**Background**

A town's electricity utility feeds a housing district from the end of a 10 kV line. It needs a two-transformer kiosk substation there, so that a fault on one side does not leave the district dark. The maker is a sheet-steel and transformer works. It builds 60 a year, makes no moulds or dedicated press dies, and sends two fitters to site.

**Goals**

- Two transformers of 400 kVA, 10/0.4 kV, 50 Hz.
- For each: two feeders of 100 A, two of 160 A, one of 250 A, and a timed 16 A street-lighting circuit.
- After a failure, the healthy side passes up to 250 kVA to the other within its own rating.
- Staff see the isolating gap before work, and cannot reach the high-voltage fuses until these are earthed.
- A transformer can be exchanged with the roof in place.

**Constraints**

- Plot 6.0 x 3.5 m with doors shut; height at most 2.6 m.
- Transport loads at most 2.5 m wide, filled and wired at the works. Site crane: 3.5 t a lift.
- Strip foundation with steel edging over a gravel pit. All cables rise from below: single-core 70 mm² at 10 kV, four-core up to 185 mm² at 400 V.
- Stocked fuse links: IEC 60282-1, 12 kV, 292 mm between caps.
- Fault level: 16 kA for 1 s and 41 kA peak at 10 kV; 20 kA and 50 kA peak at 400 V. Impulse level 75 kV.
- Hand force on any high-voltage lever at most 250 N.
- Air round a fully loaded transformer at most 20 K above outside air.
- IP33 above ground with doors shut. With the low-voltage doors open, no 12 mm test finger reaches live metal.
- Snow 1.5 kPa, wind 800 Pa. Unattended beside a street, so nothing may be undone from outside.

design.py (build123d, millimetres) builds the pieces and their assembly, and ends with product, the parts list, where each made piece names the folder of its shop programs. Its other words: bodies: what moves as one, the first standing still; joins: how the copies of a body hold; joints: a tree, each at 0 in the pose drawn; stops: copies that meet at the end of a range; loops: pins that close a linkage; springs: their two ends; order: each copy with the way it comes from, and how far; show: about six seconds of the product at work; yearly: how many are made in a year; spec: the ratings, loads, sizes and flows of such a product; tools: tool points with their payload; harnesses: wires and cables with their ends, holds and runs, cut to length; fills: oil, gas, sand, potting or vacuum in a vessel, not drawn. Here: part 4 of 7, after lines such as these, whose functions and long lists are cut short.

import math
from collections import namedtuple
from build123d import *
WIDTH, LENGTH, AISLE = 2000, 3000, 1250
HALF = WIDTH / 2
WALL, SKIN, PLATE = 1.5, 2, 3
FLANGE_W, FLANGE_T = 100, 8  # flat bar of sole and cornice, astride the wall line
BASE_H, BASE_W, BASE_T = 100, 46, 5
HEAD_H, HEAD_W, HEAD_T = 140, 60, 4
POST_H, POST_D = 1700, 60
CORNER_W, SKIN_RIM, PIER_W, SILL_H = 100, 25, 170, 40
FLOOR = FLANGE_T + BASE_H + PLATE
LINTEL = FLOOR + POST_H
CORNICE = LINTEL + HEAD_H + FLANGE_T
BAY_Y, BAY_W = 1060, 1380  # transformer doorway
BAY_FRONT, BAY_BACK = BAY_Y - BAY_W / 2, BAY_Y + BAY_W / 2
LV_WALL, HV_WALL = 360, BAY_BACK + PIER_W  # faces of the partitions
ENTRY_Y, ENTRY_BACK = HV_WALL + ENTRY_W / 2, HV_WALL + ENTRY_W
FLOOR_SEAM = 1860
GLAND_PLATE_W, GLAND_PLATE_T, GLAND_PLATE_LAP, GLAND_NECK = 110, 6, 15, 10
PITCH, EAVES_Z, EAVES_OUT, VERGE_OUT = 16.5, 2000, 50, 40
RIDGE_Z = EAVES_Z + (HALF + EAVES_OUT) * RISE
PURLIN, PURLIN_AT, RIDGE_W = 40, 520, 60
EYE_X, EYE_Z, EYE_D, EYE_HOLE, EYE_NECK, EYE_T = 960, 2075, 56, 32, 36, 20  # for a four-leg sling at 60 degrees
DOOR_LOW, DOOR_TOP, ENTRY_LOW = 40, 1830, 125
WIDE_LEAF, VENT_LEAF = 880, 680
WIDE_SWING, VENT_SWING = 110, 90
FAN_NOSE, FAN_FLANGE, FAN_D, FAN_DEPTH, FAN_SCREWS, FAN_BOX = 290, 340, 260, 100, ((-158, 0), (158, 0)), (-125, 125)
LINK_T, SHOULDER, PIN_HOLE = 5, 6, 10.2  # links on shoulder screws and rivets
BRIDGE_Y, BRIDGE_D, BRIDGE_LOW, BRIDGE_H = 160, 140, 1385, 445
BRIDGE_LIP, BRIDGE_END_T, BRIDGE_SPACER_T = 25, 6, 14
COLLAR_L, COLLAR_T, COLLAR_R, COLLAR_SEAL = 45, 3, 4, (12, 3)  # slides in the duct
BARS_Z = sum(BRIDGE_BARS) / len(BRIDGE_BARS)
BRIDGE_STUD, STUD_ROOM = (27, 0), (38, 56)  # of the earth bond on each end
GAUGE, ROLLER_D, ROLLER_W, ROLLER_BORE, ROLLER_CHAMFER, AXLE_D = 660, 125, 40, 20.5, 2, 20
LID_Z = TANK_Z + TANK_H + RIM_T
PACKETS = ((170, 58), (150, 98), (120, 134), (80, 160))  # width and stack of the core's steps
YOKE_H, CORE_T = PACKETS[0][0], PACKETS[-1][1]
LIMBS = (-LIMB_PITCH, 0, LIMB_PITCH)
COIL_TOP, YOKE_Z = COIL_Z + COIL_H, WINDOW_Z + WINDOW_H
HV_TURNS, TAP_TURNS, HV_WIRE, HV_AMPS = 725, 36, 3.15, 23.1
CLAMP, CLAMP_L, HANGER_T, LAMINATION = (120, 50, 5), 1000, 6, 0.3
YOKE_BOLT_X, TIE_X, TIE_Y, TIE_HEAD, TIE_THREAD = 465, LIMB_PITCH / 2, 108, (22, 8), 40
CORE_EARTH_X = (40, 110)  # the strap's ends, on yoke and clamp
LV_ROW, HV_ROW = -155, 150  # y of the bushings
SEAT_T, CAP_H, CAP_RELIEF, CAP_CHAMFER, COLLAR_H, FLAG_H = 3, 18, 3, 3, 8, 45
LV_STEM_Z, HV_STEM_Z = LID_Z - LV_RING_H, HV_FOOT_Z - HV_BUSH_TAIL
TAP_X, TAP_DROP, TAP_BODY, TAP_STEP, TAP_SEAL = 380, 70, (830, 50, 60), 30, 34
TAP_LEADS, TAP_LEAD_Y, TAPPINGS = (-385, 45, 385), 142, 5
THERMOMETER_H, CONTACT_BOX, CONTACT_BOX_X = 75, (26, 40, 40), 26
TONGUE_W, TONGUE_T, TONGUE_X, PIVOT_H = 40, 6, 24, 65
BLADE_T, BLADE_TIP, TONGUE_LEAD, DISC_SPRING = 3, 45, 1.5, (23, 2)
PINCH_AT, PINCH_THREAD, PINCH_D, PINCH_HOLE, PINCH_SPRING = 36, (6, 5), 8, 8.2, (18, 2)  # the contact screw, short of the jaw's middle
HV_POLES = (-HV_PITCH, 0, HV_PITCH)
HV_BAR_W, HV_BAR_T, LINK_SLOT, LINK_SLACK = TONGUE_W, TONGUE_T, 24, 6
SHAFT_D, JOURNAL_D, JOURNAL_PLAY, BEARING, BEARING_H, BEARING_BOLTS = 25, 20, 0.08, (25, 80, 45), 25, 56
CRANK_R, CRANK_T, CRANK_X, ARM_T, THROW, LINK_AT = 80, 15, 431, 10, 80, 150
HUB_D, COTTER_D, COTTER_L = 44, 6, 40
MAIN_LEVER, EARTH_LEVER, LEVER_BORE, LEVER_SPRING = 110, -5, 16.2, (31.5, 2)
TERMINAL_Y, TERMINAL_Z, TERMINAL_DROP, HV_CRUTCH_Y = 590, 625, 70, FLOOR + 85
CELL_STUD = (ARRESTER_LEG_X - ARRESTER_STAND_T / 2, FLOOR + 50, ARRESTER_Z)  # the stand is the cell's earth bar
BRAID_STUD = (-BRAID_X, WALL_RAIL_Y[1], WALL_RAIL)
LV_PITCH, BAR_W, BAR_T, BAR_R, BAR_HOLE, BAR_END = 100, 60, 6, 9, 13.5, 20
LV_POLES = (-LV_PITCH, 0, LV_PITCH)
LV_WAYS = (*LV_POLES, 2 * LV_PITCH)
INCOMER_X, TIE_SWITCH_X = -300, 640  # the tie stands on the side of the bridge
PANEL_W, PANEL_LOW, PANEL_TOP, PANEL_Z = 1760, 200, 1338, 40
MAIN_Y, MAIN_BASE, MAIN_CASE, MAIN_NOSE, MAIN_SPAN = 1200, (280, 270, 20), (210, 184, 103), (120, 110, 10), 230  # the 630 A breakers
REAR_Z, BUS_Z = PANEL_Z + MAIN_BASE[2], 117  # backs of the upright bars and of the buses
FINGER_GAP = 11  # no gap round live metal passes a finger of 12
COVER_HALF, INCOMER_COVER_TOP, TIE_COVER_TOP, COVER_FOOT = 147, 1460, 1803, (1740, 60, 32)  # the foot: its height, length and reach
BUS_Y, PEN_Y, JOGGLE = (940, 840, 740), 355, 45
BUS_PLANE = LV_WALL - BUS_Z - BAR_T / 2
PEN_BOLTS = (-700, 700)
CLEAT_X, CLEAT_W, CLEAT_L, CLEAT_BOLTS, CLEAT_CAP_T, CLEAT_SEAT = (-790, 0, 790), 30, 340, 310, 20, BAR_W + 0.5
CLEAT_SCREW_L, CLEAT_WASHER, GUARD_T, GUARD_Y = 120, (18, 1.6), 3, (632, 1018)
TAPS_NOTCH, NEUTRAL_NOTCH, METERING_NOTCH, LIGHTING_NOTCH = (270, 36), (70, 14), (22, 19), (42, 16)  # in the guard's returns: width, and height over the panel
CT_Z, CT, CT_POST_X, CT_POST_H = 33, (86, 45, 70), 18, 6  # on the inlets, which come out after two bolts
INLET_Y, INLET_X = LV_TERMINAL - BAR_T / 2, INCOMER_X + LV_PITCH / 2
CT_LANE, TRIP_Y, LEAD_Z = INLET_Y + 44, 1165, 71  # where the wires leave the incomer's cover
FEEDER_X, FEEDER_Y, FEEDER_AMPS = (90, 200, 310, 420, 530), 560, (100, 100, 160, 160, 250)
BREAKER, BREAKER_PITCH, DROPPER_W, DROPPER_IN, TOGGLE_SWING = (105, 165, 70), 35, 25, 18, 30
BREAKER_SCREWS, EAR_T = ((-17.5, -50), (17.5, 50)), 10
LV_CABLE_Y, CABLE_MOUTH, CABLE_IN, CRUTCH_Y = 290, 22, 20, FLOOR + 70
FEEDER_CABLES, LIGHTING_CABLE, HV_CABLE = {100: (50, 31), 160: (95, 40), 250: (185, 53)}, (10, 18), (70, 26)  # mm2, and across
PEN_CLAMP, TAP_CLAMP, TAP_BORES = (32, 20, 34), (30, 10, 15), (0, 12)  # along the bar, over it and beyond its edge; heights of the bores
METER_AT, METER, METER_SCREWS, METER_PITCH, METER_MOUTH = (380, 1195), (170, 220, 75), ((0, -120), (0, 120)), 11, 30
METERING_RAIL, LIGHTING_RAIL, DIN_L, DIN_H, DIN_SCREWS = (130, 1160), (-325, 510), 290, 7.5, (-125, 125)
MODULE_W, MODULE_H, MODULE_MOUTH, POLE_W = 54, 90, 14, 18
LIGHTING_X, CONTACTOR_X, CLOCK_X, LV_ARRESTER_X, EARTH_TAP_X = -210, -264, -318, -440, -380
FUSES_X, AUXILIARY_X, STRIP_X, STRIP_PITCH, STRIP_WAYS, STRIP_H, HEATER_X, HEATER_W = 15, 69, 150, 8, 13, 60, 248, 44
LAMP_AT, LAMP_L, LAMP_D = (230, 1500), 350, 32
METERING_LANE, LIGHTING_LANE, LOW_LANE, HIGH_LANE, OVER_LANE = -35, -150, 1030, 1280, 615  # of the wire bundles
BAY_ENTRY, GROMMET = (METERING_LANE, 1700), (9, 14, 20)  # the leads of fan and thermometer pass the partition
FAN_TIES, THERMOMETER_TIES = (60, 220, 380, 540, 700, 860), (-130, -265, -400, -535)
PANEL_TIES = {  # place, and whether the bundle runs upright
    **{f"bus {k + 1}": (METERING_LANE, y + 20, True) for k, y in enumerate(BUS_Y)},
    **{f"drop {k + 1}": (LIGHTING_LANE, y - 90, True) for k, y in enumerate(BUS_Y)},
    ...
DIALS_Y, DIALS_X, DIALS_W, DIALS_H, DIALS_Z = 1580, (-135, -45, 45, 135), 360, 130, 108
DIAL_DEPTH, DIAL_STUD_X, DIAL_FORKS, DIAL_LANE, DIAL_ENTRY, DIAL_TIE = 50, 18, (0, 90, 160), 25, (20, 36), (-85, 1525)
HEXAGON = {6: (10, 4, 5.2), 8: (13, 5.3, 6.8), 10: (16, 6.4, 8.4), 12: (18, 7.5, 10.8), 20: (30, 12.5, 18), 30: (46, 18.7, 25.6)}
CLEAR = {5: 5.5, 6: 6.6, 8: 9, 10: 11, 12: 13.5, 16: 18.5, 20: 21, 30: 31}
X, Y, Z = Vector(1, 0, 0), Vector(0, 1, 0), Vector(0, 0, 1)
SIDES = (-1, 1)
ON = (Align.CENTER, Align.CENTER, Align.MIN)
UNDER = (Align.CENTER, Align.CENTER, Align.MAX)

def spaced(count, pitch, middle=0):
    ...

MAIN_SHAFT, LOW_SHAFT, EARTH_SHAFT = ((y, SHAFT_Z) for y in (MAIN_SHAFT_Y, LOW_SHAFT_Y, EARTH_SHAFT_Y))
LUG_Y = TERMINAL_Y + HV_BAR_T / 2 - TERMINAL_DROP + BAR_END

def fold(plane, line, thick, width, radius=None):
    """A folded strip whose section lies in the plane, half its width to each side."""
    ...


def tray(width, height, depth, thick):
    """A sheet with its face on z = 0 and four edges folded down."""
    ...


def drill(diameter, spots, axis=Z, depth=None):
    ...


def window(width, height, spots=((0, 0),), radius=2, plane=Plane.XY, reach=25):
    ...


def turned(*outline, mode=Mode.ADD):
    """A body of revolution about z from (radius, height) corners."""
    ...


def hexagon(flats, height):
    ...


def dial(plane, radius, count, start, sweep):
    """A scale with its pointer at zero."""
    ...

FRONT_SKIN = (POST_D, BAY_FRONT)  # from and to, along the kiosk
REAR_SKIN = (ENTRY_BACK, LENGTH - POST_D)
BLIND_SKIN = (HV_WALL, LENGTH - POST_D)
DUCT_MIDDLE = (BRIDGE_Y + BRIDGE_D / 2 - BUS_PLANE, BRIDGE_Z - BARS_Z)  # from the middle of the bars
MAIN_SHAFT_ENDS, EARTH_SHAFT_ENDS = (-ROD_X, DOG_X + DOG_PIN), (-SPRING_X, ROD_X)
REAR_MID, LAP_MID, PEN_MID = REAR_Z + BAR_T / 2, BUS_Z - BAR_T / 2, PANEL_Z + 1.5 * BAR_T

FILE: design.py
def make_cleat_cap():
    with BuildPart() as part:
        Box(CLEAT_W, CLEAT_L, CLEAT_CAP_T, align=ON)
        drill(CLEAR[6], [(0, s * CLEAT_BOLTS / 2) for s in SIDES])
    return part.part


def bus_guard(tie_side):
    """A box over buses and droppers, whose returns reach the panel round all that passes them. The outer cleats' screws hold it; it passes over those of the middle one."""
    height, depth = GUARD_Y[1] - GUARD_Y[0], MAIN_CASE[2] + GUARD_T
    neutrals = [(x, NEUTRAL_NOTCH) for x in (INCOMER_X + LV_WAYS[3], tie_side * (TIE_SWITCH_X + LV_WAYS[3]))]
    below = [(FEEDER_X[2], (FEEDER_X[-1] - FEEDER_X[0] + BREAKER[0] + 4, BREAKER[2] + 2)), (LIGHTING_LANE, LIGHTING_NOTCH)]
    above = [(INCOMER_X, TAPS_NOTCH), (tie_side * TIE_SWITCH_X, TAPS_NOTCH), (METERING_LANE, METERING_NOTCH)]
    with BuildPart() as part:
        tray(PANEL_W, height, depth - 1, GUARD_T)
        for s, notches in zip(SIDES, (below, above)):
            for x, (width, over) in neutrals + notches:
                window(width, 2 * over, [(x, -depth)], plane=Plane.XZ.offset(-s * height / 2), reach=GUARD_T + 1)
        for x in CLEAT_X:
            drill(CLEAR[6] if x else CLEAT_WASHER[0] + 2, [(x, y) for y in spaced(2, CLEAT_BOLTS, BUS_Y[1] - sum(GUARD_Y) / 2)])
    return part.part


def make_bus_guard():
    return bus_guard(1)


def make_left_bus_guard():
    return bus_guard(-1)


def make_current_transformer():
    with BuildPart() as part:
        Box(*CT)
        fillet(part.edges().filter_by(Axis.Y), 10)
        Box(BAR_W + 1, CT[1], 11, mode=Mode.SUBTRACT)  # window for bars to 60 x 10
        with Locations(*[(0, 0, s * (BAR_T / 2 + 2)) for s in SIDES]):  # tips of its clamp screws
            Cylinder(2, 4)
        with Locations(*[(s * CT_POST_X, 0, CT[2] / 2) for s in SIDES]):  # S1, S2
            Cylinder(5, CT_POST_H, align=ON)
            Cylinder(2, CT_POST_H + 5, align=ON)
    return part.part


TOGGLE_Z = BREAKER[2] - 4


def make_breaker():
    with BuildPart() as part:
        Box(*BREAKER, align=ON)
        Box(BREAKER[0], 60, BREAKER[2] + 6, align=ON)
        for s, mouth in zip(SIDES, (CABLE_MOUTH, BAR_T)):  # box terminals
            with Locations(*[(k * BREAKER_PITCH, s * BREAKER[1] / 2, REAR_MID - PANEL_Z) for k in (-1, 0, 1)]):
                Box(DROPPER_W + 1, 2 * CABLE_IN, mouth, mode=Mode.SUBTRACT)
        with Locations((0, 0, TOGGLE_Z)):
            Box(16.2, 24, 20, align=ON, mode=Mode.SUBTRACT)
            Cylinder(12.1, 16.2, rotation=(0, 90, 0), mode=Mode.SUBTRACT)
        drill(CLEAR[5], BREAKER_SCREWS)
        drill(11, [(x, y, BREAKER[2]) for x, y in BREAKER_SCREWS], depth=BREAKER[2] - EAR_T)
    return part.part


def make_breaker_toggle():
    with BuildPart() as part:
        Cylinder(12, 16)
        Box(34, 8, 16, align=(Align.MIN, Align.CENTER, Align.CENTER))
    return part.part


def make_energy_meter():
    with BuildPart() as part:
        Box(*METER, align=ON)
        fillet(part.edges().filter_by(Axis.Z), 10)
        with Locations((0, -METER[1] / 2, METER[2])):  # terminal cover
            Box(METER[0], 120, 40, mode=Mode.SUBTRACT)
        with Locations((0, 50, METER[2])):  # display
            Box(100, 36, 3, mode=Mode.SUBTRACT)
        Box(24, METER[1] + 40, EAR_T, align=ON)
        drill(CLEAR[5], METER_SCREWS)
        drill(5, [(x, -METER[1] / 2, METER_MOUTH) for x in spaced(10, METER_PITCH)], Y, 12)
    return part.part


def make_instrument_bracket():
    """Closed at both ends. The wires enter at the end away from the voltmeter."""
    edge, end, mid, face = (DIALS_H - SKIN) / 2, DIALS_W / 2 + 1.5 * SKIN, SKIN / 2, DIALS_Z - SKIN / 2
    with BuildPart() as part:
        fold(Plane.XZ, [(-end, FINGER_GAP), (-end, face), (end, face), (end, FINGER_GAP)], SKIN, DIALS_H - 4 * SKIN)
        window(2 * DIAL_ENTRY[0], 2 * DIAL_ENTRY[1], [(-edge, 0)], 5, Plane.YZ.offset(end))
        fold(Plane.YZ, [(-edge - 28, mid), (-edge, mid), (-edge, face), (edge, face), (edge, mid), (edge + 28, mid)], SKIN, DIALS_W)
        window(68, 68, [(x, 0) for x in DIALS_X], 0.5, reach=DIALS_Z)  # IEC 61554 cut-outs for 72 mm meters
    return part.part


def make_panel_meter():
    with BuildPart() as part:
        Box(72, 72, 6, align=ON)
        Box(67.4, 67.4, DIAL_DEPTH, align=UNDER)
        with BuildSketch(*[Plane.XZ.offset(s * 27) for s in SIDES]):  # spring catches
            Polygon((-34.7, -SKIN - 0.1), (-34.7, -4), (-33.7, -10), (33.7, -10), (34.7, -4), (34.7, -SKIN - 0.1), align=None)
        extrude(amount=4, both=True)
        with Locations((0, 0, 6)):
            Box(62, 62, 2, mode=Mode.SUBTRACT)
        dial(Plane.XY.offset(5).shift_origin((22, -22, 5)), 48, 13, 90, 90)
        with Locations(*[(s * DIAL_STUD_X, 0, -DIAL_DEPTH) for s in SIDES]):
            Cylinder(2, 12, align=UNDER)
    return part.part


def make_din_rail():  # EN 60715, TH 35 x 7.5
    with BuildPart() as part:
        fold(Plane.YZ, [(-17.5, 7), (-13, 7), (-13, 0.5), (13, 0.5), (13, 7), (17.5, 7)], 1, DIN_L, 0.8)
        with BuildSketch():
            with GridLocations(25, 0, DIN_L // 25, 1):
                SlotOverall(15, 5.3)
        extrude(amount=1, mode=Mode.SUBTRACT)
    return part.part


def rail_case(width, *outline):
    """A case with the foot for a rail TH 35; z = 0 lies on the rail's lips. outline: its upper half, as (y, z)."""
    half = [(17.7, 0), (17.7, -1.1), (16.4, -1.1), (16.4, -2.2), (17.7, -5), (outline[0][0], -5), *outline]
    with BuildSketch(Plane.YZ, mode=Mode.PRIVATE) as section:
        Polygon(*half, *[(-y, z) for y, z in half[::-1]], align=None)
    extrude(section.sketch, amount=width / 2, both=True)


def rail_terminals(places, height, shoulder, d):
    """Mouths in the top and the bottom, with their screws in the shoulders."""
    drill(d, [(x, s * height / 2, MODULE_MOUTH) for x in places for s in SIDES], Y, 10)
    drill(d, [(x, s * (height / 2 - 10), shoulder) for x in places for s in SIDES], depth=6)


def modular_case():  # three modules, DIN 43880
    rail_case(MODULE_W - 0.5, (MODULE_H / 2, 44), (22.5, 44), (22.5, 62))
    rail_terminals(spaced(3, POLE_W), MODULE_H, 44, 7.5)


def make_modular_breaker():
    with BuildPart() as part:
        modular_case()
        with Locations((0, 8, 62)):  # handle
            Box(MODULE_W - 6, 6, 10, align=ON)
    return part.part


def make_fuse_holder():
    with BuildPart() as part:
        modular_case()
        with Locations(*[(x, 17, 62) for x in spaced(3, POLE_W)]):  # each carrier tips out by itself
            Box(POLE_W - 4, 8, 7, align=ON)
    return part.part


def make_lv_arrester():
    with BuildPart() as part:
        modular_case()
        with Locations(*[(x, 0, 62) for x in spaced(3, POLE_W)]):  # cartridges
            Box(POLE_W - 1, 44, 4, align=ON)
    return part.part


COIL_MOUTH = 30


def make_lighting_contactor():
    with BuildPart() as part:
        modular_case()
        drill(4, [(x, MODULE_H / 2, COIL_MOUTH) for x in spaced(2, POLE_W)], Y, 10)  # A1, A2
    return part.part


def make_time_switch():
    with BuildPart() as part:
        modular_case()
        with Locations((0, 6, 62)):  # display
            Box(38, 20, 2, mode=Mode.SUBTRACT)
        with Locations(*[(x, -13, 62) for x in spaced(4, 10)]):  # keys
            Cylinder(3, 1.5, align=ON)
    return part.part


def make_test_strip():
    with BuildPart() as part:
        rail_case(STRIP_WAYS * STRIP_PITCH, (STRIP_H / 2, 34), (10, 34), (10, 42))
        rail_terminals(spaced(STRIP_WAYS, STRIP_PITCH), STRIP_H, 34, 5)
        with Locations(*[(x, 0, 42) for x in spaced(STRIP_WAYS, STRIP_PITCH)]):  # sliding links
            Box(5, 14, 8, mode=Mode.SUBTRACT)
    return part.part


def make_heater():
    with BuildPart() as part:
        rail_case(HEATER_W, (MODULE_H / 2, 80))
        with Locations(*[(x, 0, 54) for x in spaced(5, 8)]):  # flues
            Box(4, MODULE_H, 44, mode=Mode.SUBTRACT)
        drill(5, [(x, MODULE_H / 2, MODULE_MOUTH) for x in spaced(2, STRIP_PITCH)], Y, 10)
    return part.part


def make_lamp():
    with BuildPart() as part:
        with Locations((0, 0, LAMP_D / 2 + 4)):
            Cylinder(LAMP_D / 2, LAMP_L, rotation=(0, 90, 0))
        with Locations(*[(x, 0) for x in spaced(2, LAMP_L - 50)]):  # end caps with the magnets
            Box(50, LAMP_D + 2, LAMP_D + 5, align=ON)
        with Locations((LAMP_L / 2 - 25, 0, LAMP_D + 5)):  # switch
            Box(18, 12, 3, align=ON)
        drill(5, [(-LAMP_L / 2, y, LAMP_D / 2) for y in spaced(2, STRIP_PITCH)], X, 10)
    return part.part

def make_grommet():
    bore, waist, rim = (d / 2 for d in GROMMET)
    with BuildPart() as part:
        turned((bore, -SKIN - 2), (rim, -SKIN - 2), (rim, -SKIN), (waist, -SKIN), (waist, 0), (rim, 0), (rim, 2), (bore, 2))
    return part.part


# Standard fasteners

def make_bolt(d, length):
    with BuildPart() as part:
        hexagon(*HEXAGON[d][:2])
        Cylinder(d / 2, length, align=UNDER)
    return part.part


def make_nut(d, height=None):
    with BuildPart() as part:
        hexagon(HEXAGON[d][0], height or HEXAGON[d][2])
        Hole(d / 2)
    return part.part


def make_spring_nut(d, washer, thick):
    with BuildPart() as part:
        hexagon(HEXAGON[d][0], HEXAGON[d][2] + thick)
        Cylinder(washer / 2, thick, align=ON)
        Hole(d / 2)
    return part.part


def make_spring_bolt(d, length, washer, thick):
    with BuildPart() as part:
        hexagon(HEXAGON[d][0], HEXAGON[d][1] + thick)
        Cylinder(washer / 2, thick, align=ON)
        Cylinder(d / 2, length - thick, align=UNDER)
    return part.part


def make_cleat_screw():
    """Its washer spreads the clamping force over the plastic."""
    rim, seat = CLEAT_WASHER[0] / 2, CLEAT_WASHER[1]
    with BuildPart() as part:
        turned((0, seat - CLEAT_SCREW_L), (3, seat - CLEAT_SCREW_L), (3, 0), (rim, 0), (rim, seat), (5, seat), (5, seat + 6), (0, seat + 6))
        with BuildSketch(Plane.XY.offset(seat + 6)):
            RegularPolygon(2.5, 6, major_radius=False)
        extrude(amount=-3.3, mode=Mode.SUBTRACT)
    return part.part


def pan_screw(head, height, *shank):
    with BuildPart() as part:
        turned(*shank, (head / 2, 0), (head / 2, height - 2), (0.3 * head, height), (0, height))
        with Locations((0, 0, height)):
            Box(4.6, 1, 4, mode=Mode.SUBTRACT)
            Box(1, 4.6, 4, mode=Mode.SUBTRACT)
    return part.part


def make_pan_screw(length):
    return pan_screw(9.5, 3.7, (0, -length), (2.5, -length), (2.5, 0))


def make_tapping_screw(length):
    return pan_screw(9.1, 4, (0, -length), (0.5, -length), (2.4, 3.8 - length), (2.4, 0))


def make_shoulder_screw(thread, reach, shoulder, length, head, height):
    """The shoulder seats on z = 0."""
    with BuildPart() as part:
        turned((0, -reach), (thread / 2, -reach), (thread / 2, 0), (shoulder / 2, 0), (shoulder / 2, length),
               (head / 2, length), (head / 2, length + height), (0, length + height))
        with BuildSketch(Plane.XY.offset(length + height)):
            RegularPolygon(shoulder / 4, 6, major_radius=False)
        extrude(amount=-0.7 * height, mode=Mode.SUBTRACT)
    return part.part


BLADE_W = TONGUE_T + 2 * BLADE_T
PIVOT_SHOULDER, LINK_SHOULDER = BLADE_W + DISC_SPRING[1], TONGUE_T + BLADE_T + 0.3


def make_pivot_nut():
    """Seats on the screw's shoulder at z = 0, so that its disc spring alone presses the blade onto the tongue."""
    with BuildPart() as part:
        Cylinder(DISC_SPRING[0] / 2, DISC_SPRING[1], align=UNDER)
        Hole(PIN_HOLE / 2)
        add(make_nut(8))
    return part.part


def make_contact_screw():
    """Its shoulder seats on the blade's far leg at z = 0, so that the disc springs alone press the near one."""
    shoulder = TONGUE_T + BLADE_T + PINCH_SPRING[1]
    with BuildPart() as part:
        add(make_shoulder_screw(*PINCH_THREAD, PINCH_D, shoulder, 13, 4))
        with Locations((0, 0, shoulder)):
            Cylinder(PINCH_SPRING[0] / 2, PINCH_SPRING[1], align=UNDER)
    return part.part


def make_lever_pin():
    """Its disc spring presses the lever onto the post: 6 Nm of friction hold it against 2 Nm of its weight."""
    shoulder = ARM_T + LEVER_SPRING[1]
    with BuildPart() as part:
        add(make_shoulder_screw(12, 18, 16, shoulder, 24, 11))
        with Locations((0, 0, shoulder)):
            Cylinder(LEVER_SPRING[0] / 2, LEVER_SPRING[1], align=UNDER)
    return part.part


def make_rivet(d, grip):
    rim, head = 0.875 * d, 0.6 * d
    with BuildPart() as part:
        with BuildSketch(Plane.XZ):
            with BuildLine():
                Polyline((rim, 0), (d / 2, 0), (d / 2, -grip), (rim, -grip))
                TangentArc((0, head), (rim, 0), tangent=(1, 0))
                TangentArc((0, -grip - head), (rim, -grip), tangent=(1, 0))
                Line((0, head), (0, -grip - head))
            make_face()
        revolve(axis=Axis.Z)
    return part.part


def make_cross_pin():
    with BuildPart() as part:
        Cylinder(COTTER_D / 2, COTTER_L)
        Hole(1.8)
    return part.part


def make_dowel(d, length, lead=0.6):
    with BuildPart() as part:
        Cylinder(d / 2, length, align=ON)
        chamfer(part.edges().filter_by(GeomType.CIRCLE), lead)
    return part.part


# Where the copies stand, what holds and moves them, and the order in which they go in

PLACES, BODIES = {}, {"frame": []}
JOINS, JOINTS, STOPS, LOOPS, SPRINGS, GROUPS, HARNESSES = [], [], [], [], [], [], []
HERE, OVER, ROUND, UPSIDE = Location(), Rot(Y=180), Rot(Z=180), Rot(X=180)
FACING = Plane.XZ.location  # z out of a wall, y upward
CRANE = Z * 2400


def put(piece, frame, *spots):
    """Stands copies of a piece at spots of a frame, and gives their names."""
    known = PLACES.setdefault(piece, [])
    known += [frame * spot for spot in spots]
    return [f"{piece}-{k + 1}" for k in range(len(known) - len(spots), len(known))]


def place_of(copy):
    piece, _, number = copy.rpartition("-")
    return PLACES[piece][int(number) - 1]


def copies(piece, shape):
    return [place * shape for place in PLACES[piece]]


def point(frame, *at):
    return [round(v, 4) + 0 for v in (frame * Pos(*at)).position]


def way(frame, vector):
    return [round(v, 6) + 0 for v in (frame * Pos(vector)).position - frame.position]


def aim(at, axis):
    return Plane(at, z_dir=axis).location


def across(x, at, angle=0):
    """On a panel: a flat piece that turns about the x axis through at = (up, out)."""
    return Pos(x, *at) * Plane.YZ.location * Rot(Z=angle)


def join(kind, these, those):
    """Joins two lists in step; each copy of the shorter one takes an even share of the longer."""
    count = max(len(these), len(those))
    JOINS.extend([these[k * len(these) // count], those[k * len(those) // count], kind] for k in range(count))


def bring(names, frame, *moves):
    """A step of the order; the moves lead from the place outward."""
    if len(moves) == 1:
        return [{"put": names, "from": way(frame, moves[0].normalized()), "travel": round(moves[0].length, 1)}]
    return [{"put": names, "path": [way(frame, move) for move in moves]}]


def each(names, *moves, then=()):
    """Steps for copies that come along their own axes, as screws do; then: their way on, to the open air."""
    lots = {}
    for name in names:
        lots.setdefault(tuple(tuple(way(place_of(name), move)) for move in moves), []).append(name)
    return [step for path, lot in lots.items() for step in bring(lot, HERE, *map(Vector, path), *then)]


def pile(frame, move, *layers):
    return [step for layer in layers for step in bring(layer, frame, move)]


def group(name, steps):
    GROUPS.append({"group": name, "steps": steps})
    return ["@" + name]


def bolted(piece, grip, frame, *spots):
    """Bolts M12 with their heads at the spots, and nuts with spring washers behind the grip."""
    return put(piece, frame, *spots), put("Bar nut", frame, *[s * Pos(Z=-grip) * UPSIDE for s in spots])


def blade_pivots(frame, blades):
    """A shoulder screw and its nut through each blade."""
    seats = [blade * Pos(Z=BLADE_W / 2 - PIVOT_SHOULDER) for blade in blades]
    return put("Pivot screw", frame, *seats), put("Pivot nut", frame, *[seat * UPSIDE for seat in seats])


def free_pivots(frame, seats, grip):
    """Each screw's shoulder is drawn onto one wall by the nut behind it, so that nothing that turns on it is pinched."""
    return put("Link screw", frame, *seats), put("Link nut", frame, *[seat * Pos(Z=-grip) * UPSIDE for seat in seats])


def contact_screws(frame, blades, span, piece="Knife screw"):
    """The short blades' stiffer legs take the stronger springs of the knife screw."""
    return put(piece, frame, *[blade * Pos(span - PINCH_AT, 0, TONGUE_T / 2) * UPSIDE for blade in blades])


def tighten(pair, travel=40, then=()):
    return each(pair[0], Z * travel, then=then) + each(pair[1], Z * 20, then=then)


def hinge(name, moving, frame, at, axis, on="frame", body=None, **words):
    BODIES[body or name] = moving
    JOINTS.append({"name": name, "type": "hinge", "on": on, "moves": body or name, "at": point(frame, *at), "axis": way(frame, axis), **words})


def stop(joint, at, first, second):
    STOPS.append({"joint": joint, "at": at, "between": [first, second]})


def pinned(first, second, frame, at, axis, **words):
    LOOPS.append({"between": [first, second], "at": point(frame, *at), "axis": way(frame, axis), **words})


# Wiring

PHASES = ("brown", "black", "grey")
UNFUSED = "orange sleeve"  # a second insulation on the thick-walled wires between the buses and their first protection
RAIL_MOUTH = PANEL_Z + DIN_H + MODULE_MOUTH
HV_CORE_D, SCREEN_TAILS, CELL_PHASES = 20, (715, 400, 140), (3, 2, 1)  # the cell faces away from the LV board, so its phases run the other way
BRAID_LENGTHS, BRAID_SIZES = (440, 440), (70, 120)  # no fuse lies before the lower blades: their braid bears 16 kA for a second
NEUTRAL_TAP_Y, GLAND_Y = 1260, FLOOR + GLAND_PLATE_T + 15
TAP_CLAMPS = [*[Pos(INCOMER_X + LV_WAYS[3], y - BAR_W / 2, BUS_Z) * ROUND for y in BUS_Y],
              Pos(INCOMER_X + LV_WAYS[3] + BAR_W / 2, NEUTRAL_TAP_Y, PANEL_Z + BAR_T) * Rot(Z=-90), Pos(EARTH_TAP_X, PEN_Y + BAR_W / 2, PANEL_Z)]


class Loom:
    """A harness, given in a frame of its own. It is laid after one step, and may be connected after a later one."""

    def __init__(self, name, frame, after, connected=None):
        self.later = {"after": connected} if connected else {}
        self.frame, self.ends, self.holds, self.runs, self.wires, self.cables = frame, {}, {}, [], [], []
        HARNESSES.append({"name": name, "after": after, "ends": self.ends, "holds": self.holds, "runs": self.runs, "wires": self.wires, "cables": self.cables})

    def end(self, key, on, by, pins, out, row=None):
        middle = sum(map(Vector, pins), Vector()) / len(pins)
        self.ends[key] = {"by": by, "at": point(self.frame, *middle), "along" if by == "strip" else "out": way(self.frame, out), **self.later}
        self.ends[key] |= {"on": on} if on else {}
        self.ends[key] |= {"row": way(self.frame, row)} if row else {}
        self.ends[key] |= {"pins": {str(k): point(self.frame, *pin) for k, pin in enumerate(pins, 1)}} if len(pins) > 1 else {}

    def terminals(self, key, on, places, y, side, z=RAIL_MOUTH):
        """A row of screw terminals in the top (1) or bottom (-1) of a device."""
        self.end(key, on, "ferrule", [(x, y, z) for x in places], Y * side)

    def tap(self, key, clamps, k, side, bores=TAP_BORES):
        """The bores in one side of a tap clamp."""
        self.end(key, clamps[k], "ferrule", [point(TAP_CLAMPS[k], side * TAP_CLAMP[0] / 2, TAP_CLAMP[2] / 2, z) for z in bores],
                 Vector(way(TAP_CLAMPS[k], X * side)))
        self.ends[key] |= {"after": clamps[k]} if self.later else {}

    def hold(self, key, at, along, **words):
        self.holds[key] = {"at": point(self.frame, *at), "along": way(self.frame, along), **words}

    def ties(self, panel, over, *keys):
        """over: the bundle's middle in front of the panel."""
        for key in keys:
            x, y, upright = PANEL_TIES[key]
            self.hold(key, (x, y, PANEL_Z + over), Y if upright else X, tie=panel)

    def run(self, *via, **words):
        """Ends and holds in turn, with the free length between them."""
        self.runs.append({"via": [point(self.frame, *v) if isinstance(v, tuple) else v for v in via], **words})

    def wire(self, *words):
        self.wires.append(list(words))

    def rise(self, x, z, gland, level=CRUTCH_Y):
        """A cable comes up through its gland; where its jacket ends, the cores go on from the end named crutch."""
        self.end("site", None, "open", [(x, FLANGE_T, z)], Y)
        self.end("crutch", None, "strip", [(x, level, z)], Y)
        self.hold("gland", (x, GLAND_Y, z), Y, by=gland)
        self.run("site", GLAND_Y - FLANGE_T, "gland", level - GLAND_Y, "crutch")

    def site_cable(self, x, gland, size, nets, amps):
        """A four-core LV cable."""
        self.rise(x, LV_WALL - LV_CABLE_Y, gland)
        self.cables.append({"kind": f"4x{size[0]} cable", "d": size[1], "from": "site", "to": "crutch",
                            "cores": [[net, str(k), str(k), colour, amps * (k < 4)] for k, (net, colour) in enumerate(zip(nets, (*PHASES, "green-yellow")), 1)]})


def wire_core_earth(tag, bay, yoke, clamp, after):
    """The core is earthed once, by a strap from the top yoke's middle packet."""
    strap = Loom(tag + " core earth", bay, after)
    strap.end("yoke", yoke, "solder", [(CORE_EARTH_X[0], -PACKETS[0][1] / 2, YOKE_Z + (YOKE_H + PACKETS[1][0]) / 2)], -Y)
    strap.end("clamp", clamp, "solder", [(CORE_EARTH_X[1], -TIE_Y, YOKE_Z + CLAMP[0])], Z)
    strap.run("yoke", 135, "clamp")
    strap.wire("PE", "yoke.1", "clamp.1", "6 mm2 PTFE green-yellow")


def wire_hv_windings(tag, bay, windings, stems, changer, after):
    """Each start goes to its stem, and five tappings to the tap changer, which joins one of each winding as the star point."""
    level, clear = LID_Z - TAP_DROP, TAP_LEAD_Y + 30  # midway between clamp and wall
    for k, (x, winding) in enumerate(zip(TAP_LEADS, windings), 1):
        loom = Loom(f"{tag} tappings {k}", bay, after)
        loom.end("winding", winding, "solder", [(u, TAP_LEAD_Y, COIL_TOP) for u in spaced(TAPPINGS, 8, x)], Z)
        loom.end("changer", changer, "solder", [(u, TAP_BODY[1] / 2, level) for u in spaced(TAPPINGS, 12, x)], Y)
        loom.run("winding", 0, (x, TAP_LEAD_Y, COIL_TOP + 15), (x, clear, COIL_TOP + 45), (x, clear, level), "changer", dressed=True, cover="brown sleeve")
        for tap in range(1, TAPPINGS + 1):
            loom.wire(f"tap {k}{tap}", f"winding.{tap}", f"changer.{tap}", "6 mm2 PTFE white", HV_AMPS * (tap == 3))
    for k, (limb, pole, winding, stem) in enumerate(zip(LIMBS, HV_POLES, windings, stems), 1):
        lead, start, end = Loom(f"{tag} HV lead {k}", bay, stem), (limb, HV_ROW, COIL_TOP), (pole, HV_ROW, HV_STEM_Z - COLLAR_H)
        lead.end("winding", winding, "solder", [start], Z)
        lead.end("stem", stem, "solder", [end], -Z)
        lead.run("winding", round(math.dist(start, end)) + 5, ((limb + pole) / 2, HV_ROW + 20, (start[2] + end[2]) / 2), "stem", cover="brown sleeve")
        lead.wire(f"10 kV L{k}", "winding.1", "stem.1", "16 mm2 PTFE white", HV_AMPS)


def wire_hv_cell(tag, cell, bolts, glands, shafts, studs, after):
    """The three cores of the 10 kV cable, each with its termination and its screen's earth tail, and the braids of the earthing shafts."""
    for k, x, bolt, gland, tail in zip(CELL_PHASES, HV_POLES, bolts, glands, SCREEN_TAILS):
        core, live = Loom(f"{tag} HV cable {k}", cell, after), [f"10 kV L{k}", "1", "1", PHASES[k - 1], HV_AMPS]
        core.rise(x, TERMINAL_Z, gland, HV_CRUTCH_Y)
        core.end("lug", bolt, "ring M12", [(x, LUG_Y, TERMINAL_Z + HV_BAR_T / 2)], -Y, row=Z)
        core.end("earth", studs[1], "ring M12", [CELL_STUD], Y.rotate(Axis.X, 60 * (2 - k)), row=-X)
        core.run("crutch", 337, "lug", cover="red shrink")
        core.run("crutch", tail, "earth")
        core.cables += [{"kind": f"1x{HV_CABLE[0]} screened cable", "d": HV_CABLE[1], "from": "site", "to": "crutch", "cores": [live, ["PE", "2", "2", "screen"]]},
                        {"kind": f"1x{HV_CABLE[0]} cable", "d": HV_CORE_D, "from": "crutch", "to": "lug", "cores": [live]}]
        core.wire("PE", "crutch.2", "earth.1", "16 mm2 flex green-yellow")
    for name, shaft, (y, z), side, lug, length, size in zip(("upper", "lower"), shafts, (EARTH_SHAFT, LOW_SHAFT), (Z, Y), (Y, -Y), BRAID_LENGTHS, BRAID_SIZES):
        braid = Loom(f"{tag} {name} earthing braid", cell, studs[0])
        braid.end("shaft", shaft, "solder", [tuple(Vector(EARTH_SHAFT_ENDS[0] + 15, y, z) + side * JOURNAL_D / 2)], side)  # a brazed lug
        braid.end("rail", studs[0], "ring M12", [BRAID_STUD], lug, row=Z)
        braid.run("shaft", length, "rail")
        braid.wire("PE", "shaft.1", "rail.1", f"{size} mm2 flex green-yellow")


def wire_main_earth(tag, board, bolts, floor):
    """Two leads carry a fault from the body back to the PEN bus."""
    for k, (x, bolt) in enumerate(zip(PEN_BOLTS, bolts), 1):
        lead = Loom(f"{tag} main earth {k}", board, bolts[-1])
        lead.end("bus", bolt, "ring M8", [(x, PEN_Y, PANEL_Z + BAR_T)], -Y, row=Z)  # a tinned lug on a copper-clad aluminium washer that is not drawn
        lead.end("body", floor, "weld", [(x, FLOOR, LV_WALL - LV_CABLE_Y)], Y)  # a lug on a welded stud
        lead.run("bus", 230, "body")
        lead.wire("PEN", "bus.1", "body.1", "70 mm2 flex green-yellow")


def wire_feeders(tag, board, breakers, clamps, glands):
    for n, (x, amps, breaker, clamp, gland) in enumerate(zip(FEEDER_X, FEEDER_AMPS, breakers, clamps, glands), 1):
        loom, size = Loom(f"{tag} feeder cable {n}", board, gland), FEEDER_CABLES[amps]
        nets = [f"F{n} L{k}" for k in (1, 2, 3)] + ["PEN"]
        loom.site_cable(x, gland, size, nets, amps)
        for k, u in enumerate(spaced(3, BREAKER_PITCH, x), 1):
            loom.end(f"pole {k}", breaker, "screw", [(u, FEEDER_Y - BREAKER[1] / 2 + CABLE_IN, REAR_MID)], -Y)
            loom.run("crutch", 325 if u == x else 330, f"pole {k}")
            loom.wire(nets[k - 1], f"crutch.{k}", f"pole {k}.1", f"{size[0]} mm2 {PHASES[k - 1]}", amps)
        loom.end("pen", clamp, "screw", [(x, PEN_Y - BAR_W / 2 - PEN_CLAMP[2] + CABLE_IN, PANEL_Z + CABLE_MOUTH / 2)], -Y)
        loom.run("crutch", 134, "pen")
        loom.wire("PEN", "crutch.4", "pen.1", f"{size[0]} mm2 green-yellow")


def wire_metering(tag, board, panel, partition, clamps, sensors, dials, devices):
    """Ways of the test strip: 1 to 6 S1 and S2 of each phase, the S2 bridged to 7, earth; 8 and 9 L1; 10 and 11 L2; 12 L3; 13 N."""
    breaker, strip, meter, last = devices
    loom, rail_y, ways = Loom(tag + " metering", board, f"@{tag} PEN", last), METERING_RAIL[1], spaced(STRIP_WAYS, STRIP_PITCH, STRIP_X)
    post_y, shelf = INLET_Y + CT[2] / 2 + CT_POST_H, DIALS_Y - DIALS_H / 2 + SKIN
    for k in range(3):
        loom.tap(f"L{k + 1}", clamps, k, -1)
        loom.end(f"CT{k + 1}", sensors[k], "ring M4", [(u, post_y, CT_Z) for u in spaced(2, 2 * CT_POST_X, INCOMER_X + LV_POLES[k])], Z, row=Y)
    loom.tap("neutral", clamps, 3, 1)
    for k, (x, dial) in enumerate(zip(DIALS_X, dials), 1):
        loom.end(f"dial {k}", dial, "ring M4", [(u, DIALS_Y, DIALS_Z - DIAL_DEPTH - 4) for u in spaced(2, 2 * DIAL_STUD_X, INCOMER_X + x)], -Y, row=-Z)
    for k, x in enumerate(DIAL_FORKS, 2):
        loom.hold(f"shelf {k}", (INCOMER_X + x, shelf + 4 + k, DIAL_LANE), X)
        loom.run(f"dial {k}", 90, f"shelf {k}")
    loom.hold("dials", (*DIAL_TIE, 9), X, tie=partition)
    for key, side in (("in", -1), ("out", 1)):
        loom.terminals("breaker " + key, breaker, spaced(3, POLE_W, AUXILIARY_X), rail_y + side * MODULE_H / 2, side)
        loom.terminals("strip " + key, strip, ways, rail_y - side * STRIP_H / 2, -side)
    loom.terminals("meter", meter, spaced(10, METER_PITCH, METER_AT[0]), METER_AT[1] - METER[1] / 2, -1, PANEL_Z + METER_MOUTH)
    loom.ties(panel, 8, "bus 1", "bus 2", "bus 3", "riser 1", "riser 2", "low 1", "low 2", "low 3")
    loom.ties(panel, 11, "high 1", "high 2", "top")
    loom.hold("cross", (0, LOW_LANE + 20, PANEL_Z + 12), X)
    loom.hold("tee", (STRIP_X - 25, LOW_LANE, PANEL_Z + 12), X)
    loom.hold("fork", (METERING_LANE, LAMP_AT[1] - 60, PANEL_Z - 5), Y)
    for k in (2, 3):
        loom.hold(f"join {k}", (INCOMER_X + LV_POLES[k - 1] + 38, CT_LANE, LEAD_Z), X)
    loom.run("L3", 125, "bus 3", 101, "bus 2", 101, "bus 1", 110, (METERING_LANE, GUARD_Y[1] - 5, PANEL_Z + 9), "cross", cover=UNFUSED)
    loom.run("cross", 81, "low 1", 51, "tee", cover="grey spiral")
    loom.run("tee", 57, "low 2", 101, "low 3", 135, "meter")
    loom.run("CT1", 165, "join 2", 101, "join 3", 195, (INCOMER_X + COVER_HALF + 25, CT_LANE, LEAD_Z), "top")
    loom.run("cross", 58, "riser 1", 76, "riser 2", 142, "high 1", 71, "high 2", 130, "strip in", 115, "breaker out")
    loom.run("high 1", 62, "top", 127, "fork", 115, "dials", 58, "shelf 4", cover="grey spiral")
    loom.run("shelf 4", 71, "shelf 3", 91, "shelf 2", 170, "dial 1")
    for branch in (("L2", 125, "bus 2"), ("L1", 125, "bus 1"), ("breaker in", 105, "cross")):
        loom.run(*branch, cover=UNFUSED)
    for branch in (("CT2", 53, "join 2"), ("CT3", 53, "join 3"), ("strip out", 105, "tee"), ("neutral", 82, "riser 2")):
        loom.run(*branch)
    for k, colour in enumerate(PHASES, 1):
        current, voltage = f"2.5 mm2 {colour}", f"1.5 mm2 {colour}"
        loom.wire(f"I{k} S1", f"CT{k}.1", f"strip in.{2 * k - 1}", current, 5)
        loom.wire(f"I{k} S1", f"strip out.{2 * k - 1}", f"meter.{3 * k - 2}", current, 5)
        loom.wire(f"I{k} M", f"meter.{3 * k}", f"dial {k + 1}.1", current, 5)
        loom.wire(f"I{k} S2", f"dial {k + 1}.2", f"strip out.{2 * k}", current, 5)
        loom.wire(f"I{k} S2", f"strip in.{2 * k}", f"CT{k}.2", current, 5)
        loom.wire(f"L{k}", f"L{k}.1", f"breaker in.{k}", f"2.5 mm2 silicone {colour}", 0.02)
        loom.wire(f"U{k}", f"breaker out.{k}", f"strip in.{6 + 2 * k}", voltage, 0.02)
        loom.wire(f"U{k}", f"strip out.{6 + 2 * k}", f"meter.{3 * k - 1}", voltage, 0.01)
    for words in (("PE", "neutral.1", "strip out.7", "2.5 mm2 green-yellow"),
                  ("N", "neutral.2", "strip in.13", "2.5 mm2 blue", 0.01), ("N", "strip out.13", "meter.10", "1.5 mm2 blue", 0.01),
                  ("U1", "strip in.9", "dial 1.1", "1.5 mm2 brown", 0.01), ("U2", "strip in.11", "dial 1.2", "1.5 mm2 black", 0.01)):
        loom.wire(*words)
    return loom


def wire_own_supplies(tag, loom, panel, partition, clamps, devices):
    """They run with the metering's wires, but share no fuse or terminal with them. One fuse feeds the fan,
    one the incomer's shunt trip through the thermometer's contact, and one lamp and heater; paired wires have twin ferrules."""
    fuses, heater, lamp, fan, thermometer, incomer = devices
    rail_y, (x, level) = METERING_RAIL[1], BAY_ENTRY
    on_fan, on_thermometer = (loom.frame.inverse() * place_of(copy) for copy in (fan, thermometer))
    for key, side in (("in", -1), ("out", 1)):
        loom.terminals("fuses " + key, fuses, spaced(3, POLE_W, FUSES_X), rail_y + side * MODULE_H / 2, side)
    loom.tap("return", clamps, 3, -1)
    loom.terminals("heater", heater, spaced(2, STRIP_PITCH, HEATER_X), rail_y + MODULE_H / 2, 1)
    loom.end("lamp", lamp, "ferrule", [(LAMP_AT[0] - LAMP_L / 2, y, LAMP_D / 2) for y in spaced(2, STRIP_PITCH, LAMP_AT[1])], -X)
    loom.end("trip", incomer, "ferrule", [(INCOMER_X + MAIN_CASE[0] / 2, TRIP_Y, z) for z in spaced(2, STRIP_PITCH, LEAD_Z)], X)
    loom.end("contact", thermometer, "ferrule", [point(on_thermometer, u, -CONTACT_BOX[1] / 2, THERMOMETER_H) for u in spaced(2, STRIP_PITCH, CONTACT_BOX_X)], Z)
    loom.end("fan", fan, "ferrule", [point(on_fan, u, FAN_BOX[1], 20 - FAN_DEPTH) for u in spaced(2, STRIP_PITCH, FAN_BOX[0])], -X)
    loom.ends["fan"]["after"] = f"@{tag} far bay left door"
    loom.ties(panel, 4, "high 3")
    loom.hold("bay", (x, level, -15), Z)
    loom.run("fuses in", 66, "cross", cover=UNFUSED)
    loom.run("fuses out", 105, "high 2", 101, "high 3", 120, "heater")
    loom.run("trip", 205, (INCOMER_X + COVER_HALF + 25, TRIP_Y, LEAD_Z), "riser 1")
    loom.run("return", 62, "top")
    loom.run("lamp", 115, "fork")
    loom.run("fork", 305, (x, level - 50, 35), (x, level, 12), "bay", cover="sleeve")
    for end, places, tail in (("fan", FAN_TIES, 500), ("contact", THERMOMETER_TIES, 730)):
        via = []
        for k, (before, u) in enumerate(zip((x, *places), places), 1):
            loom.hold(f"{end} tie {k}", (u, level, -SKIN - 4), X, tie=partition)
            via += [abs(u - before) + (5 if k == 1 else 2), f"{end} tie {k}"]
        loom.run("bay", *via, tail, end, cover="sleeve")
    for k, colour in enumerate(PHASES, 1):
        loom.wire(f"L{k}", f"L{k}.2", f"fuses in.{k}", f"2.5 mm2 silicone {colour}", 0.5)
    for words in (("fan", "fuses out.1", "fan.1", "1 mm2 flex brown", 0.5), ("N", "return.1", "fan.2", "1 mm2 flex blue", 0.5),
                  ("guard", "fuses out.2", "contact.1", "1 mm2 flex black"), ("hot oil", "contact.2", "trip.1", "1 mm2 flex red"), ("N", "return.1", "trip.2", "1 mm2 flex blue"),
                  ("comfort", "fuses out.3", "lamp.1", "1.5 mm2 grey", 0.03), ("N", "return.2", "lamp.2", "1.5 mm2 blue", 0.03),
                  ("comfort", "fuses out.3", "heater.1", "1.5 mm2 grey", 0.22), ("N", "return.2", "heater.2", "1.5 mm2 blue", 0.22)):
        loom.wire(*words)


def wire_lighting(tag, board, panel, gland, clamps, devices):
    """The time switch works the contactor of the street-lighting cable; the arrester has leads of its own."""
    breaker, contactor, clock, arrester = devices
    low, high = spaced(2, MODULE_H, LIGHTING_RAIL[1])
    supply = Loom(tag + " lighting supply", board, f"@{tag} PEN", arrester)
    links, cable, earth = (Loom(f"{tag} {name}", board, arrester) for name in ("lighting links", "lighting cable", "arrester earth"))
    nets = [f"lighting L{k}" for k in (1, 2, 3)] + ["PEN"]
    supply.terminals("breaker", breaker, spaced(3, POLE_W, LIGHTING_X), low, -1)
    supply.terminals("arrester", arrester, spaced(3, POLE_W, LV_ARRESTER_X), high, 1)
    supply.ties(panel, 7, "drop 1", "drop 2", "drop 3", "side 1", "side 2", "over 1", "over 2", "over 3")
    supply.run("drop 1", 101, "drop 2", 101, "drop 3", 91, "side 1", 91, "side 2", 125, "breaker", cover=UNFUSED)
    supply.run("drop 3", 65, "over 1", 91, "over 2", 91, "over 3", 102, "arrester", cover=UNFUSED)
    for key, device, x in (("breaker", breaker, LIGHTING_X), ("contactor", contactor, CONTACTOR_X), ("clock", clock, CLOCK_X)):
        links.terminals(key, device, spaced(3, POLE_W, x), high, 1)
    links.terminals("coil", contactor, spaced(2, POLE_W, CONTACTOR_X), high, 1, PANEL_Z + DIN_H + COIL_MOUTH)
    links.run("breaker", 100, "contactor", 90, "clock", 110, "coil")
    cable.site_cable(CONTACTOR_X, gland, LIGHTING_CABLE, nets, 12)
    cable.terminals("contactor", contactor, spaced(3, POLE_W, CONTACTOR_X), low, -1)
    cable.terminals("clock", clock, [CLOCK_X], low, -1)
    cable.tap("pen", clamps, 4, 1)
    cable.run("crutch", 290, "contactor")
    cable.run("crutch", 270, "pen", 95, "clock")
    earth.terminals("arrester", arrester, [LV_ARRESTER_X], low, -1)
    earth.tap("pen", clamps, 4, -1, TAP_BORES[1:])
    earth.run("arrester", 90, "pen")
    for k, colour in enumerate(PHASES, 1):
        supply.tap(f"L{k}", clamps, k - 1, 1)
        supply.run(f"L{k}", 120, f"drop {k}", cover=UNFUSED)
        supply.wire(f"L{k}", f"L{k}.1", f"arrester.{k}", f"6 mm2 silicone {colour}")
        supply.wire(f"L{k}", f"L{k}.2", f"breaker.{k}", f"6 mm2 silicone {colour}", 12)
        links.wire(f"fused L{k}", f"breaker.{k}", f"contactor.{k}", f"2.5 mm2 flex {colour}", 12)
        cable.wire(nets[k - 1], f"crutch.{k}", f"contactor.{k}", f"{LIGHTING_CABLE[0]} mm2 {colour}", 12)
    links.wire("fused L1", "contactor.1", "clock.3", "2.5 mm2 flex brown", 0.05)
    links.wire("dusk", "clock.1", "coil.1", "2.5 mm2 flex red", 0.04)
    links.wire("PEN", "clock.2", "coil.2", "2.5 mm2 flex blue", 0.04)
    cable.wire("PEN", "crutch.4", "pen.2", f"{LIGHTING_CABLE[0]} mm2 green-yellow")
    cable.wire("PEN", "pen.1", "clock.1", "2.5 mm2 flex blue", 0.05)
    earth.wire("PEN", "arrester.1", "pen.1", "16 mm2 flex green-yellow")


def wire_bridge(section, duct, ends, slider, after):
    """Each end of the bridge is bonded to its kiosk, and a loop inside the duct spans the sliding joint. The ends are lugs on welded studs."""
    for k, (side, plate) in enumerate(zip(SIDES, ends), 1):
        bond = Loom(f"kiosk {k} bridge bond", section, after)
        bond.end("bridge", plate, "weld", [(*BRIDGE_STUD, side * AISLE / 2)], Z * side)
        bond.end("body", f"LV partition-{k}", "weld", [(LV_WALL - BUS_PLANE, BRIDGE_STUD[1], side * (AISLE / 2 + CORNER_W))], -X)
        bond.run("bridge", 165, "body")
        bond.wire("PE", "bridge.1", "body.1", "70 mm2 flex green-yellow")
    loop, front = Loom("bridge joint bond", section, slider), DUCT_MIDDLE[0] - BRIDGE_D / 4
    loop.end("collar", ends[1], "weld", [(front, 0, AISLE / 2 - BRIDGE_END_T)], -Z)
    loop.end("duct", duct, "weld", [(front, BRIDGE_LOW + SKIN - BARS_Z, AISLE / 2 - 2 * COLLAR_L)], Y)
    loop.run("collar", 290, "duct")
    loop.wire("PE", "collar.1", "duct.1", "70 mm2 flex green-yellow")


# Body, doors, transformer, HV cell and LV board of a kiosk

FRONT, REAR = HERE, Pos(0, LENGTH) * ROUND
ENDS = (FRONT, REAR)


def side_wall(side, y):
    """On the left (-1) or right (1) wall: x along it, y inward."""
    return Pos(side * HALF, y) * Rot(Z=90 * side)


LV_PANEL = Pos(0, LV_WALL) * FACING
HV_PANEL = Pos(0, HV_WALL) * ROUND * FACING
Shell = namedtuple("Shell", "floors tracks corners jambs piers headers lv_partition hv_partition steps")


def fit_shell(kiosk, bridge_side):
    """The welded body: base, floor, posts, headers, skins, partitions and roof."""
    def course(side_piece, end_piece, z, turned_over):
        left = OVER if turned_over else HERE
        sides = put(side_piece, kiosk, side_wall(-1, LENGTH / 2) * Pos(Z=z) * left, side_wall(1, LENGTH / 2) * Pos(Z=z))
        ends = put(end_piece, kiosk, *[end * Pos(Z=z) for end in ENDS])
        join("weld", sides * 2, ends)
        return sides, ends

    sole = course("Side flange", "End flange", 0, False)
    base = course("Side channel", "End channel", FLANGE_T + BASE_H / 2, True)
    head = course("Side header", "End header", LINTEL + HEAD_H / 2, True)
    cornice = course("Side flange", "End flange", CORNICE - FLANGE_T, False)
    joists = kiosk * Pos(Z=FLANGE_T + BASE_H / 2)
    rails = (Pos(0, BAY_Y - GAUGE / 2) * ROUND, Pos(0, BAY_Y + GAUGE / 2))
    members = put("Cross member", joists, *[line * Pos(0, -BASE_W / 2) for line in (Pos(0, FLOOR_SEAM), *rails)])  # the LV partition carries the floor's front seam
    deck, ground, middle = kiosk * Pos(Z=FLOOR - PLATE), kiosk * Pos(Z=FLOOR), kiosk * Pos(Z=FLOOR + POST_H / 2)
    floors = put("LV floor", deck, FRONT) + put("Bay floor", deck, Pos(0, BAY_Y)) + put("HV floor", deck, REAR)
    tracks = put("Track", ground, *rails)
    corners = put("Corner post", ground, *[Pos(s * (HALF - CORNER_W / 2), y) for s in SIDES for y in (POST_D / 2, LENGTH - POST_D / 2)])
    piers = put("Pier", middle, *[side_wall(s, BAY_BACK + PIER_W / 2) for s in SIDES])
    sill = put("Entry sill", ground, side_wall(-1, ENTRY_Y) * Pos(Z=SILL_H / 2))
    front = (("Left bridge skin", HERE), ("Front skin", HERE)) if bridge_side < 0 else (("Front skin", OVER), ("Right bridge skin", HERE))
    jambs = [put(piece, middle, side_wall(s, sum(FRONT_SKIN) / 2) * turn)[0] for (piece, turn), s in zip(front, SIDES)]
    jambs += put("Rear skin", middle, side_wall(-1, sum(REAR_SKIN) / 2))
    skins = jambs + put("Blind skin", middle, side_wall(1, sum(BLIND_SKIN) / 2))
    lv_partition, hv_partition = put("LV partition", kiosk, LV_PANEL), put("HV partition", kiosk, HV_PANEL)
    bosses = put("Earth boss", kiosk * Pos(Z=FLANGE_T + BASE_H / 2), side_wall(1, sum(BLIND_SKIN) / 2) * FACING, REAR * FACING)

    top, ridge = kiosk * Pos(Z=CORNICE), kiosk * Pos(0, LENGTH / 2, RIDGE_Z)
    slopes = (ROUND * Rot(Y=PITCH), Rot(Y=PITCH))
    gables = put("Gable", top, *ENDS)
    eaves = put("Eaves rail", top, *[side_wall(s, LENGTH / 2) for s in SIDES])
    purlins = put("Purlin", ridge, *[slope * Pos(PURLIN_AT, LENGTH / 2 - SKIN, -PURLIN / 2) * FACING for slope in slopes])
    backing = put("Ridge strip", ridge, HERE)
    sheets = put("Roof sheet", ridge, *slopes)
    eyes = put("Lifting eye", top, *[Pos(s * EYE_X, y) for y in (SKIN + EYE_T / 2, LENGTH - SKIN - EYE_T / 2) for s in SIDES])

    left, right = corners[:2] + jambs[::2] + piers[:1], corners[2:] + jambs[1:2] + piers[1:]
    for these, those in (  # MIG fillets: tight where rain falls, stitched elsewhere
            *zip(base, sole), *zip(cornice, head), (members * 2, base[0]), (floors * 2, base[0]), (floors[::2], base[1]),
            (members, floors[1:2]), (floors[1:2] + members[:1], floors[::2]), (tracks + piers, floors[1:2]), (corners[::2] + jambs[:2], floors[:1]),
            (corners[1::2] + jambs[2:] + sill, floors[2:]), (left, head[0][:1]), (right, head[0][1:]), (corners[::2] + corners[1::2], head[1]),
            (skins, corners[::2] + corners[1::2]), (skins[3:], piers[1:]), (jambs[:2] + floors[1:2], lv_partition),
            (piers + floors[2:], hv_partition), (gables, cornice[1]), (eaves, cornice[0]), ((eaves + purlins + backing) * 2, gables),
            (sheets, eaves), (sheets, purlins), (sheets, backing), (sheets * 2, gables), (bosses, base[0][1:] + base[1][1:]),
            (eyes, gables), (eyes, cornice[1])):  # a bead that bears nothing also bridges the gap round each eye in the roof
        join("weld", these, those)
    steps = pile(kiosk, CRANE, *sole, members) + each(base[0], -Y * 200) + pile(
        kiosk, CRANE, base[1], floors[1:2], floors[::2], tracks + corners + piers, skins, sill, *head, *cornice,
        lv_partition + hv_partition + gables, eaves + backing)
    steps += each(bosses, Z * 80) + each(purlins, Y * 500) + pile(kiosk, CRANE, sheets[:1], sheets[1:], eyes)
    return Shell(floors, tracks, corners, jambs, piers, head[0], lv_partition, hv_partition, steps)


Leaf = namedtuple("Leaf", "piece width low swing seal stay pan", defaults=[None])
GABLE = Leaf("Gable leaf", WIDE_LEAF, DOOR_LOW, WIDE_SWING, "Gable seal", "Long stay")
VENTED = Leaf("Vented leaf", VENT_LEAF, DOOR_LOW, VENT_SWING, "Bay seal", "Short stay", "Vent screen")
FANNED = VENTED._replace(piece="Fan leaf", pan="Fan screen")
ENTRY = Leaf("Entry leaf", WIDE_LEAF, ENTRY_LOW, WIDE_SWING, "Entry seal", "Entry stay")
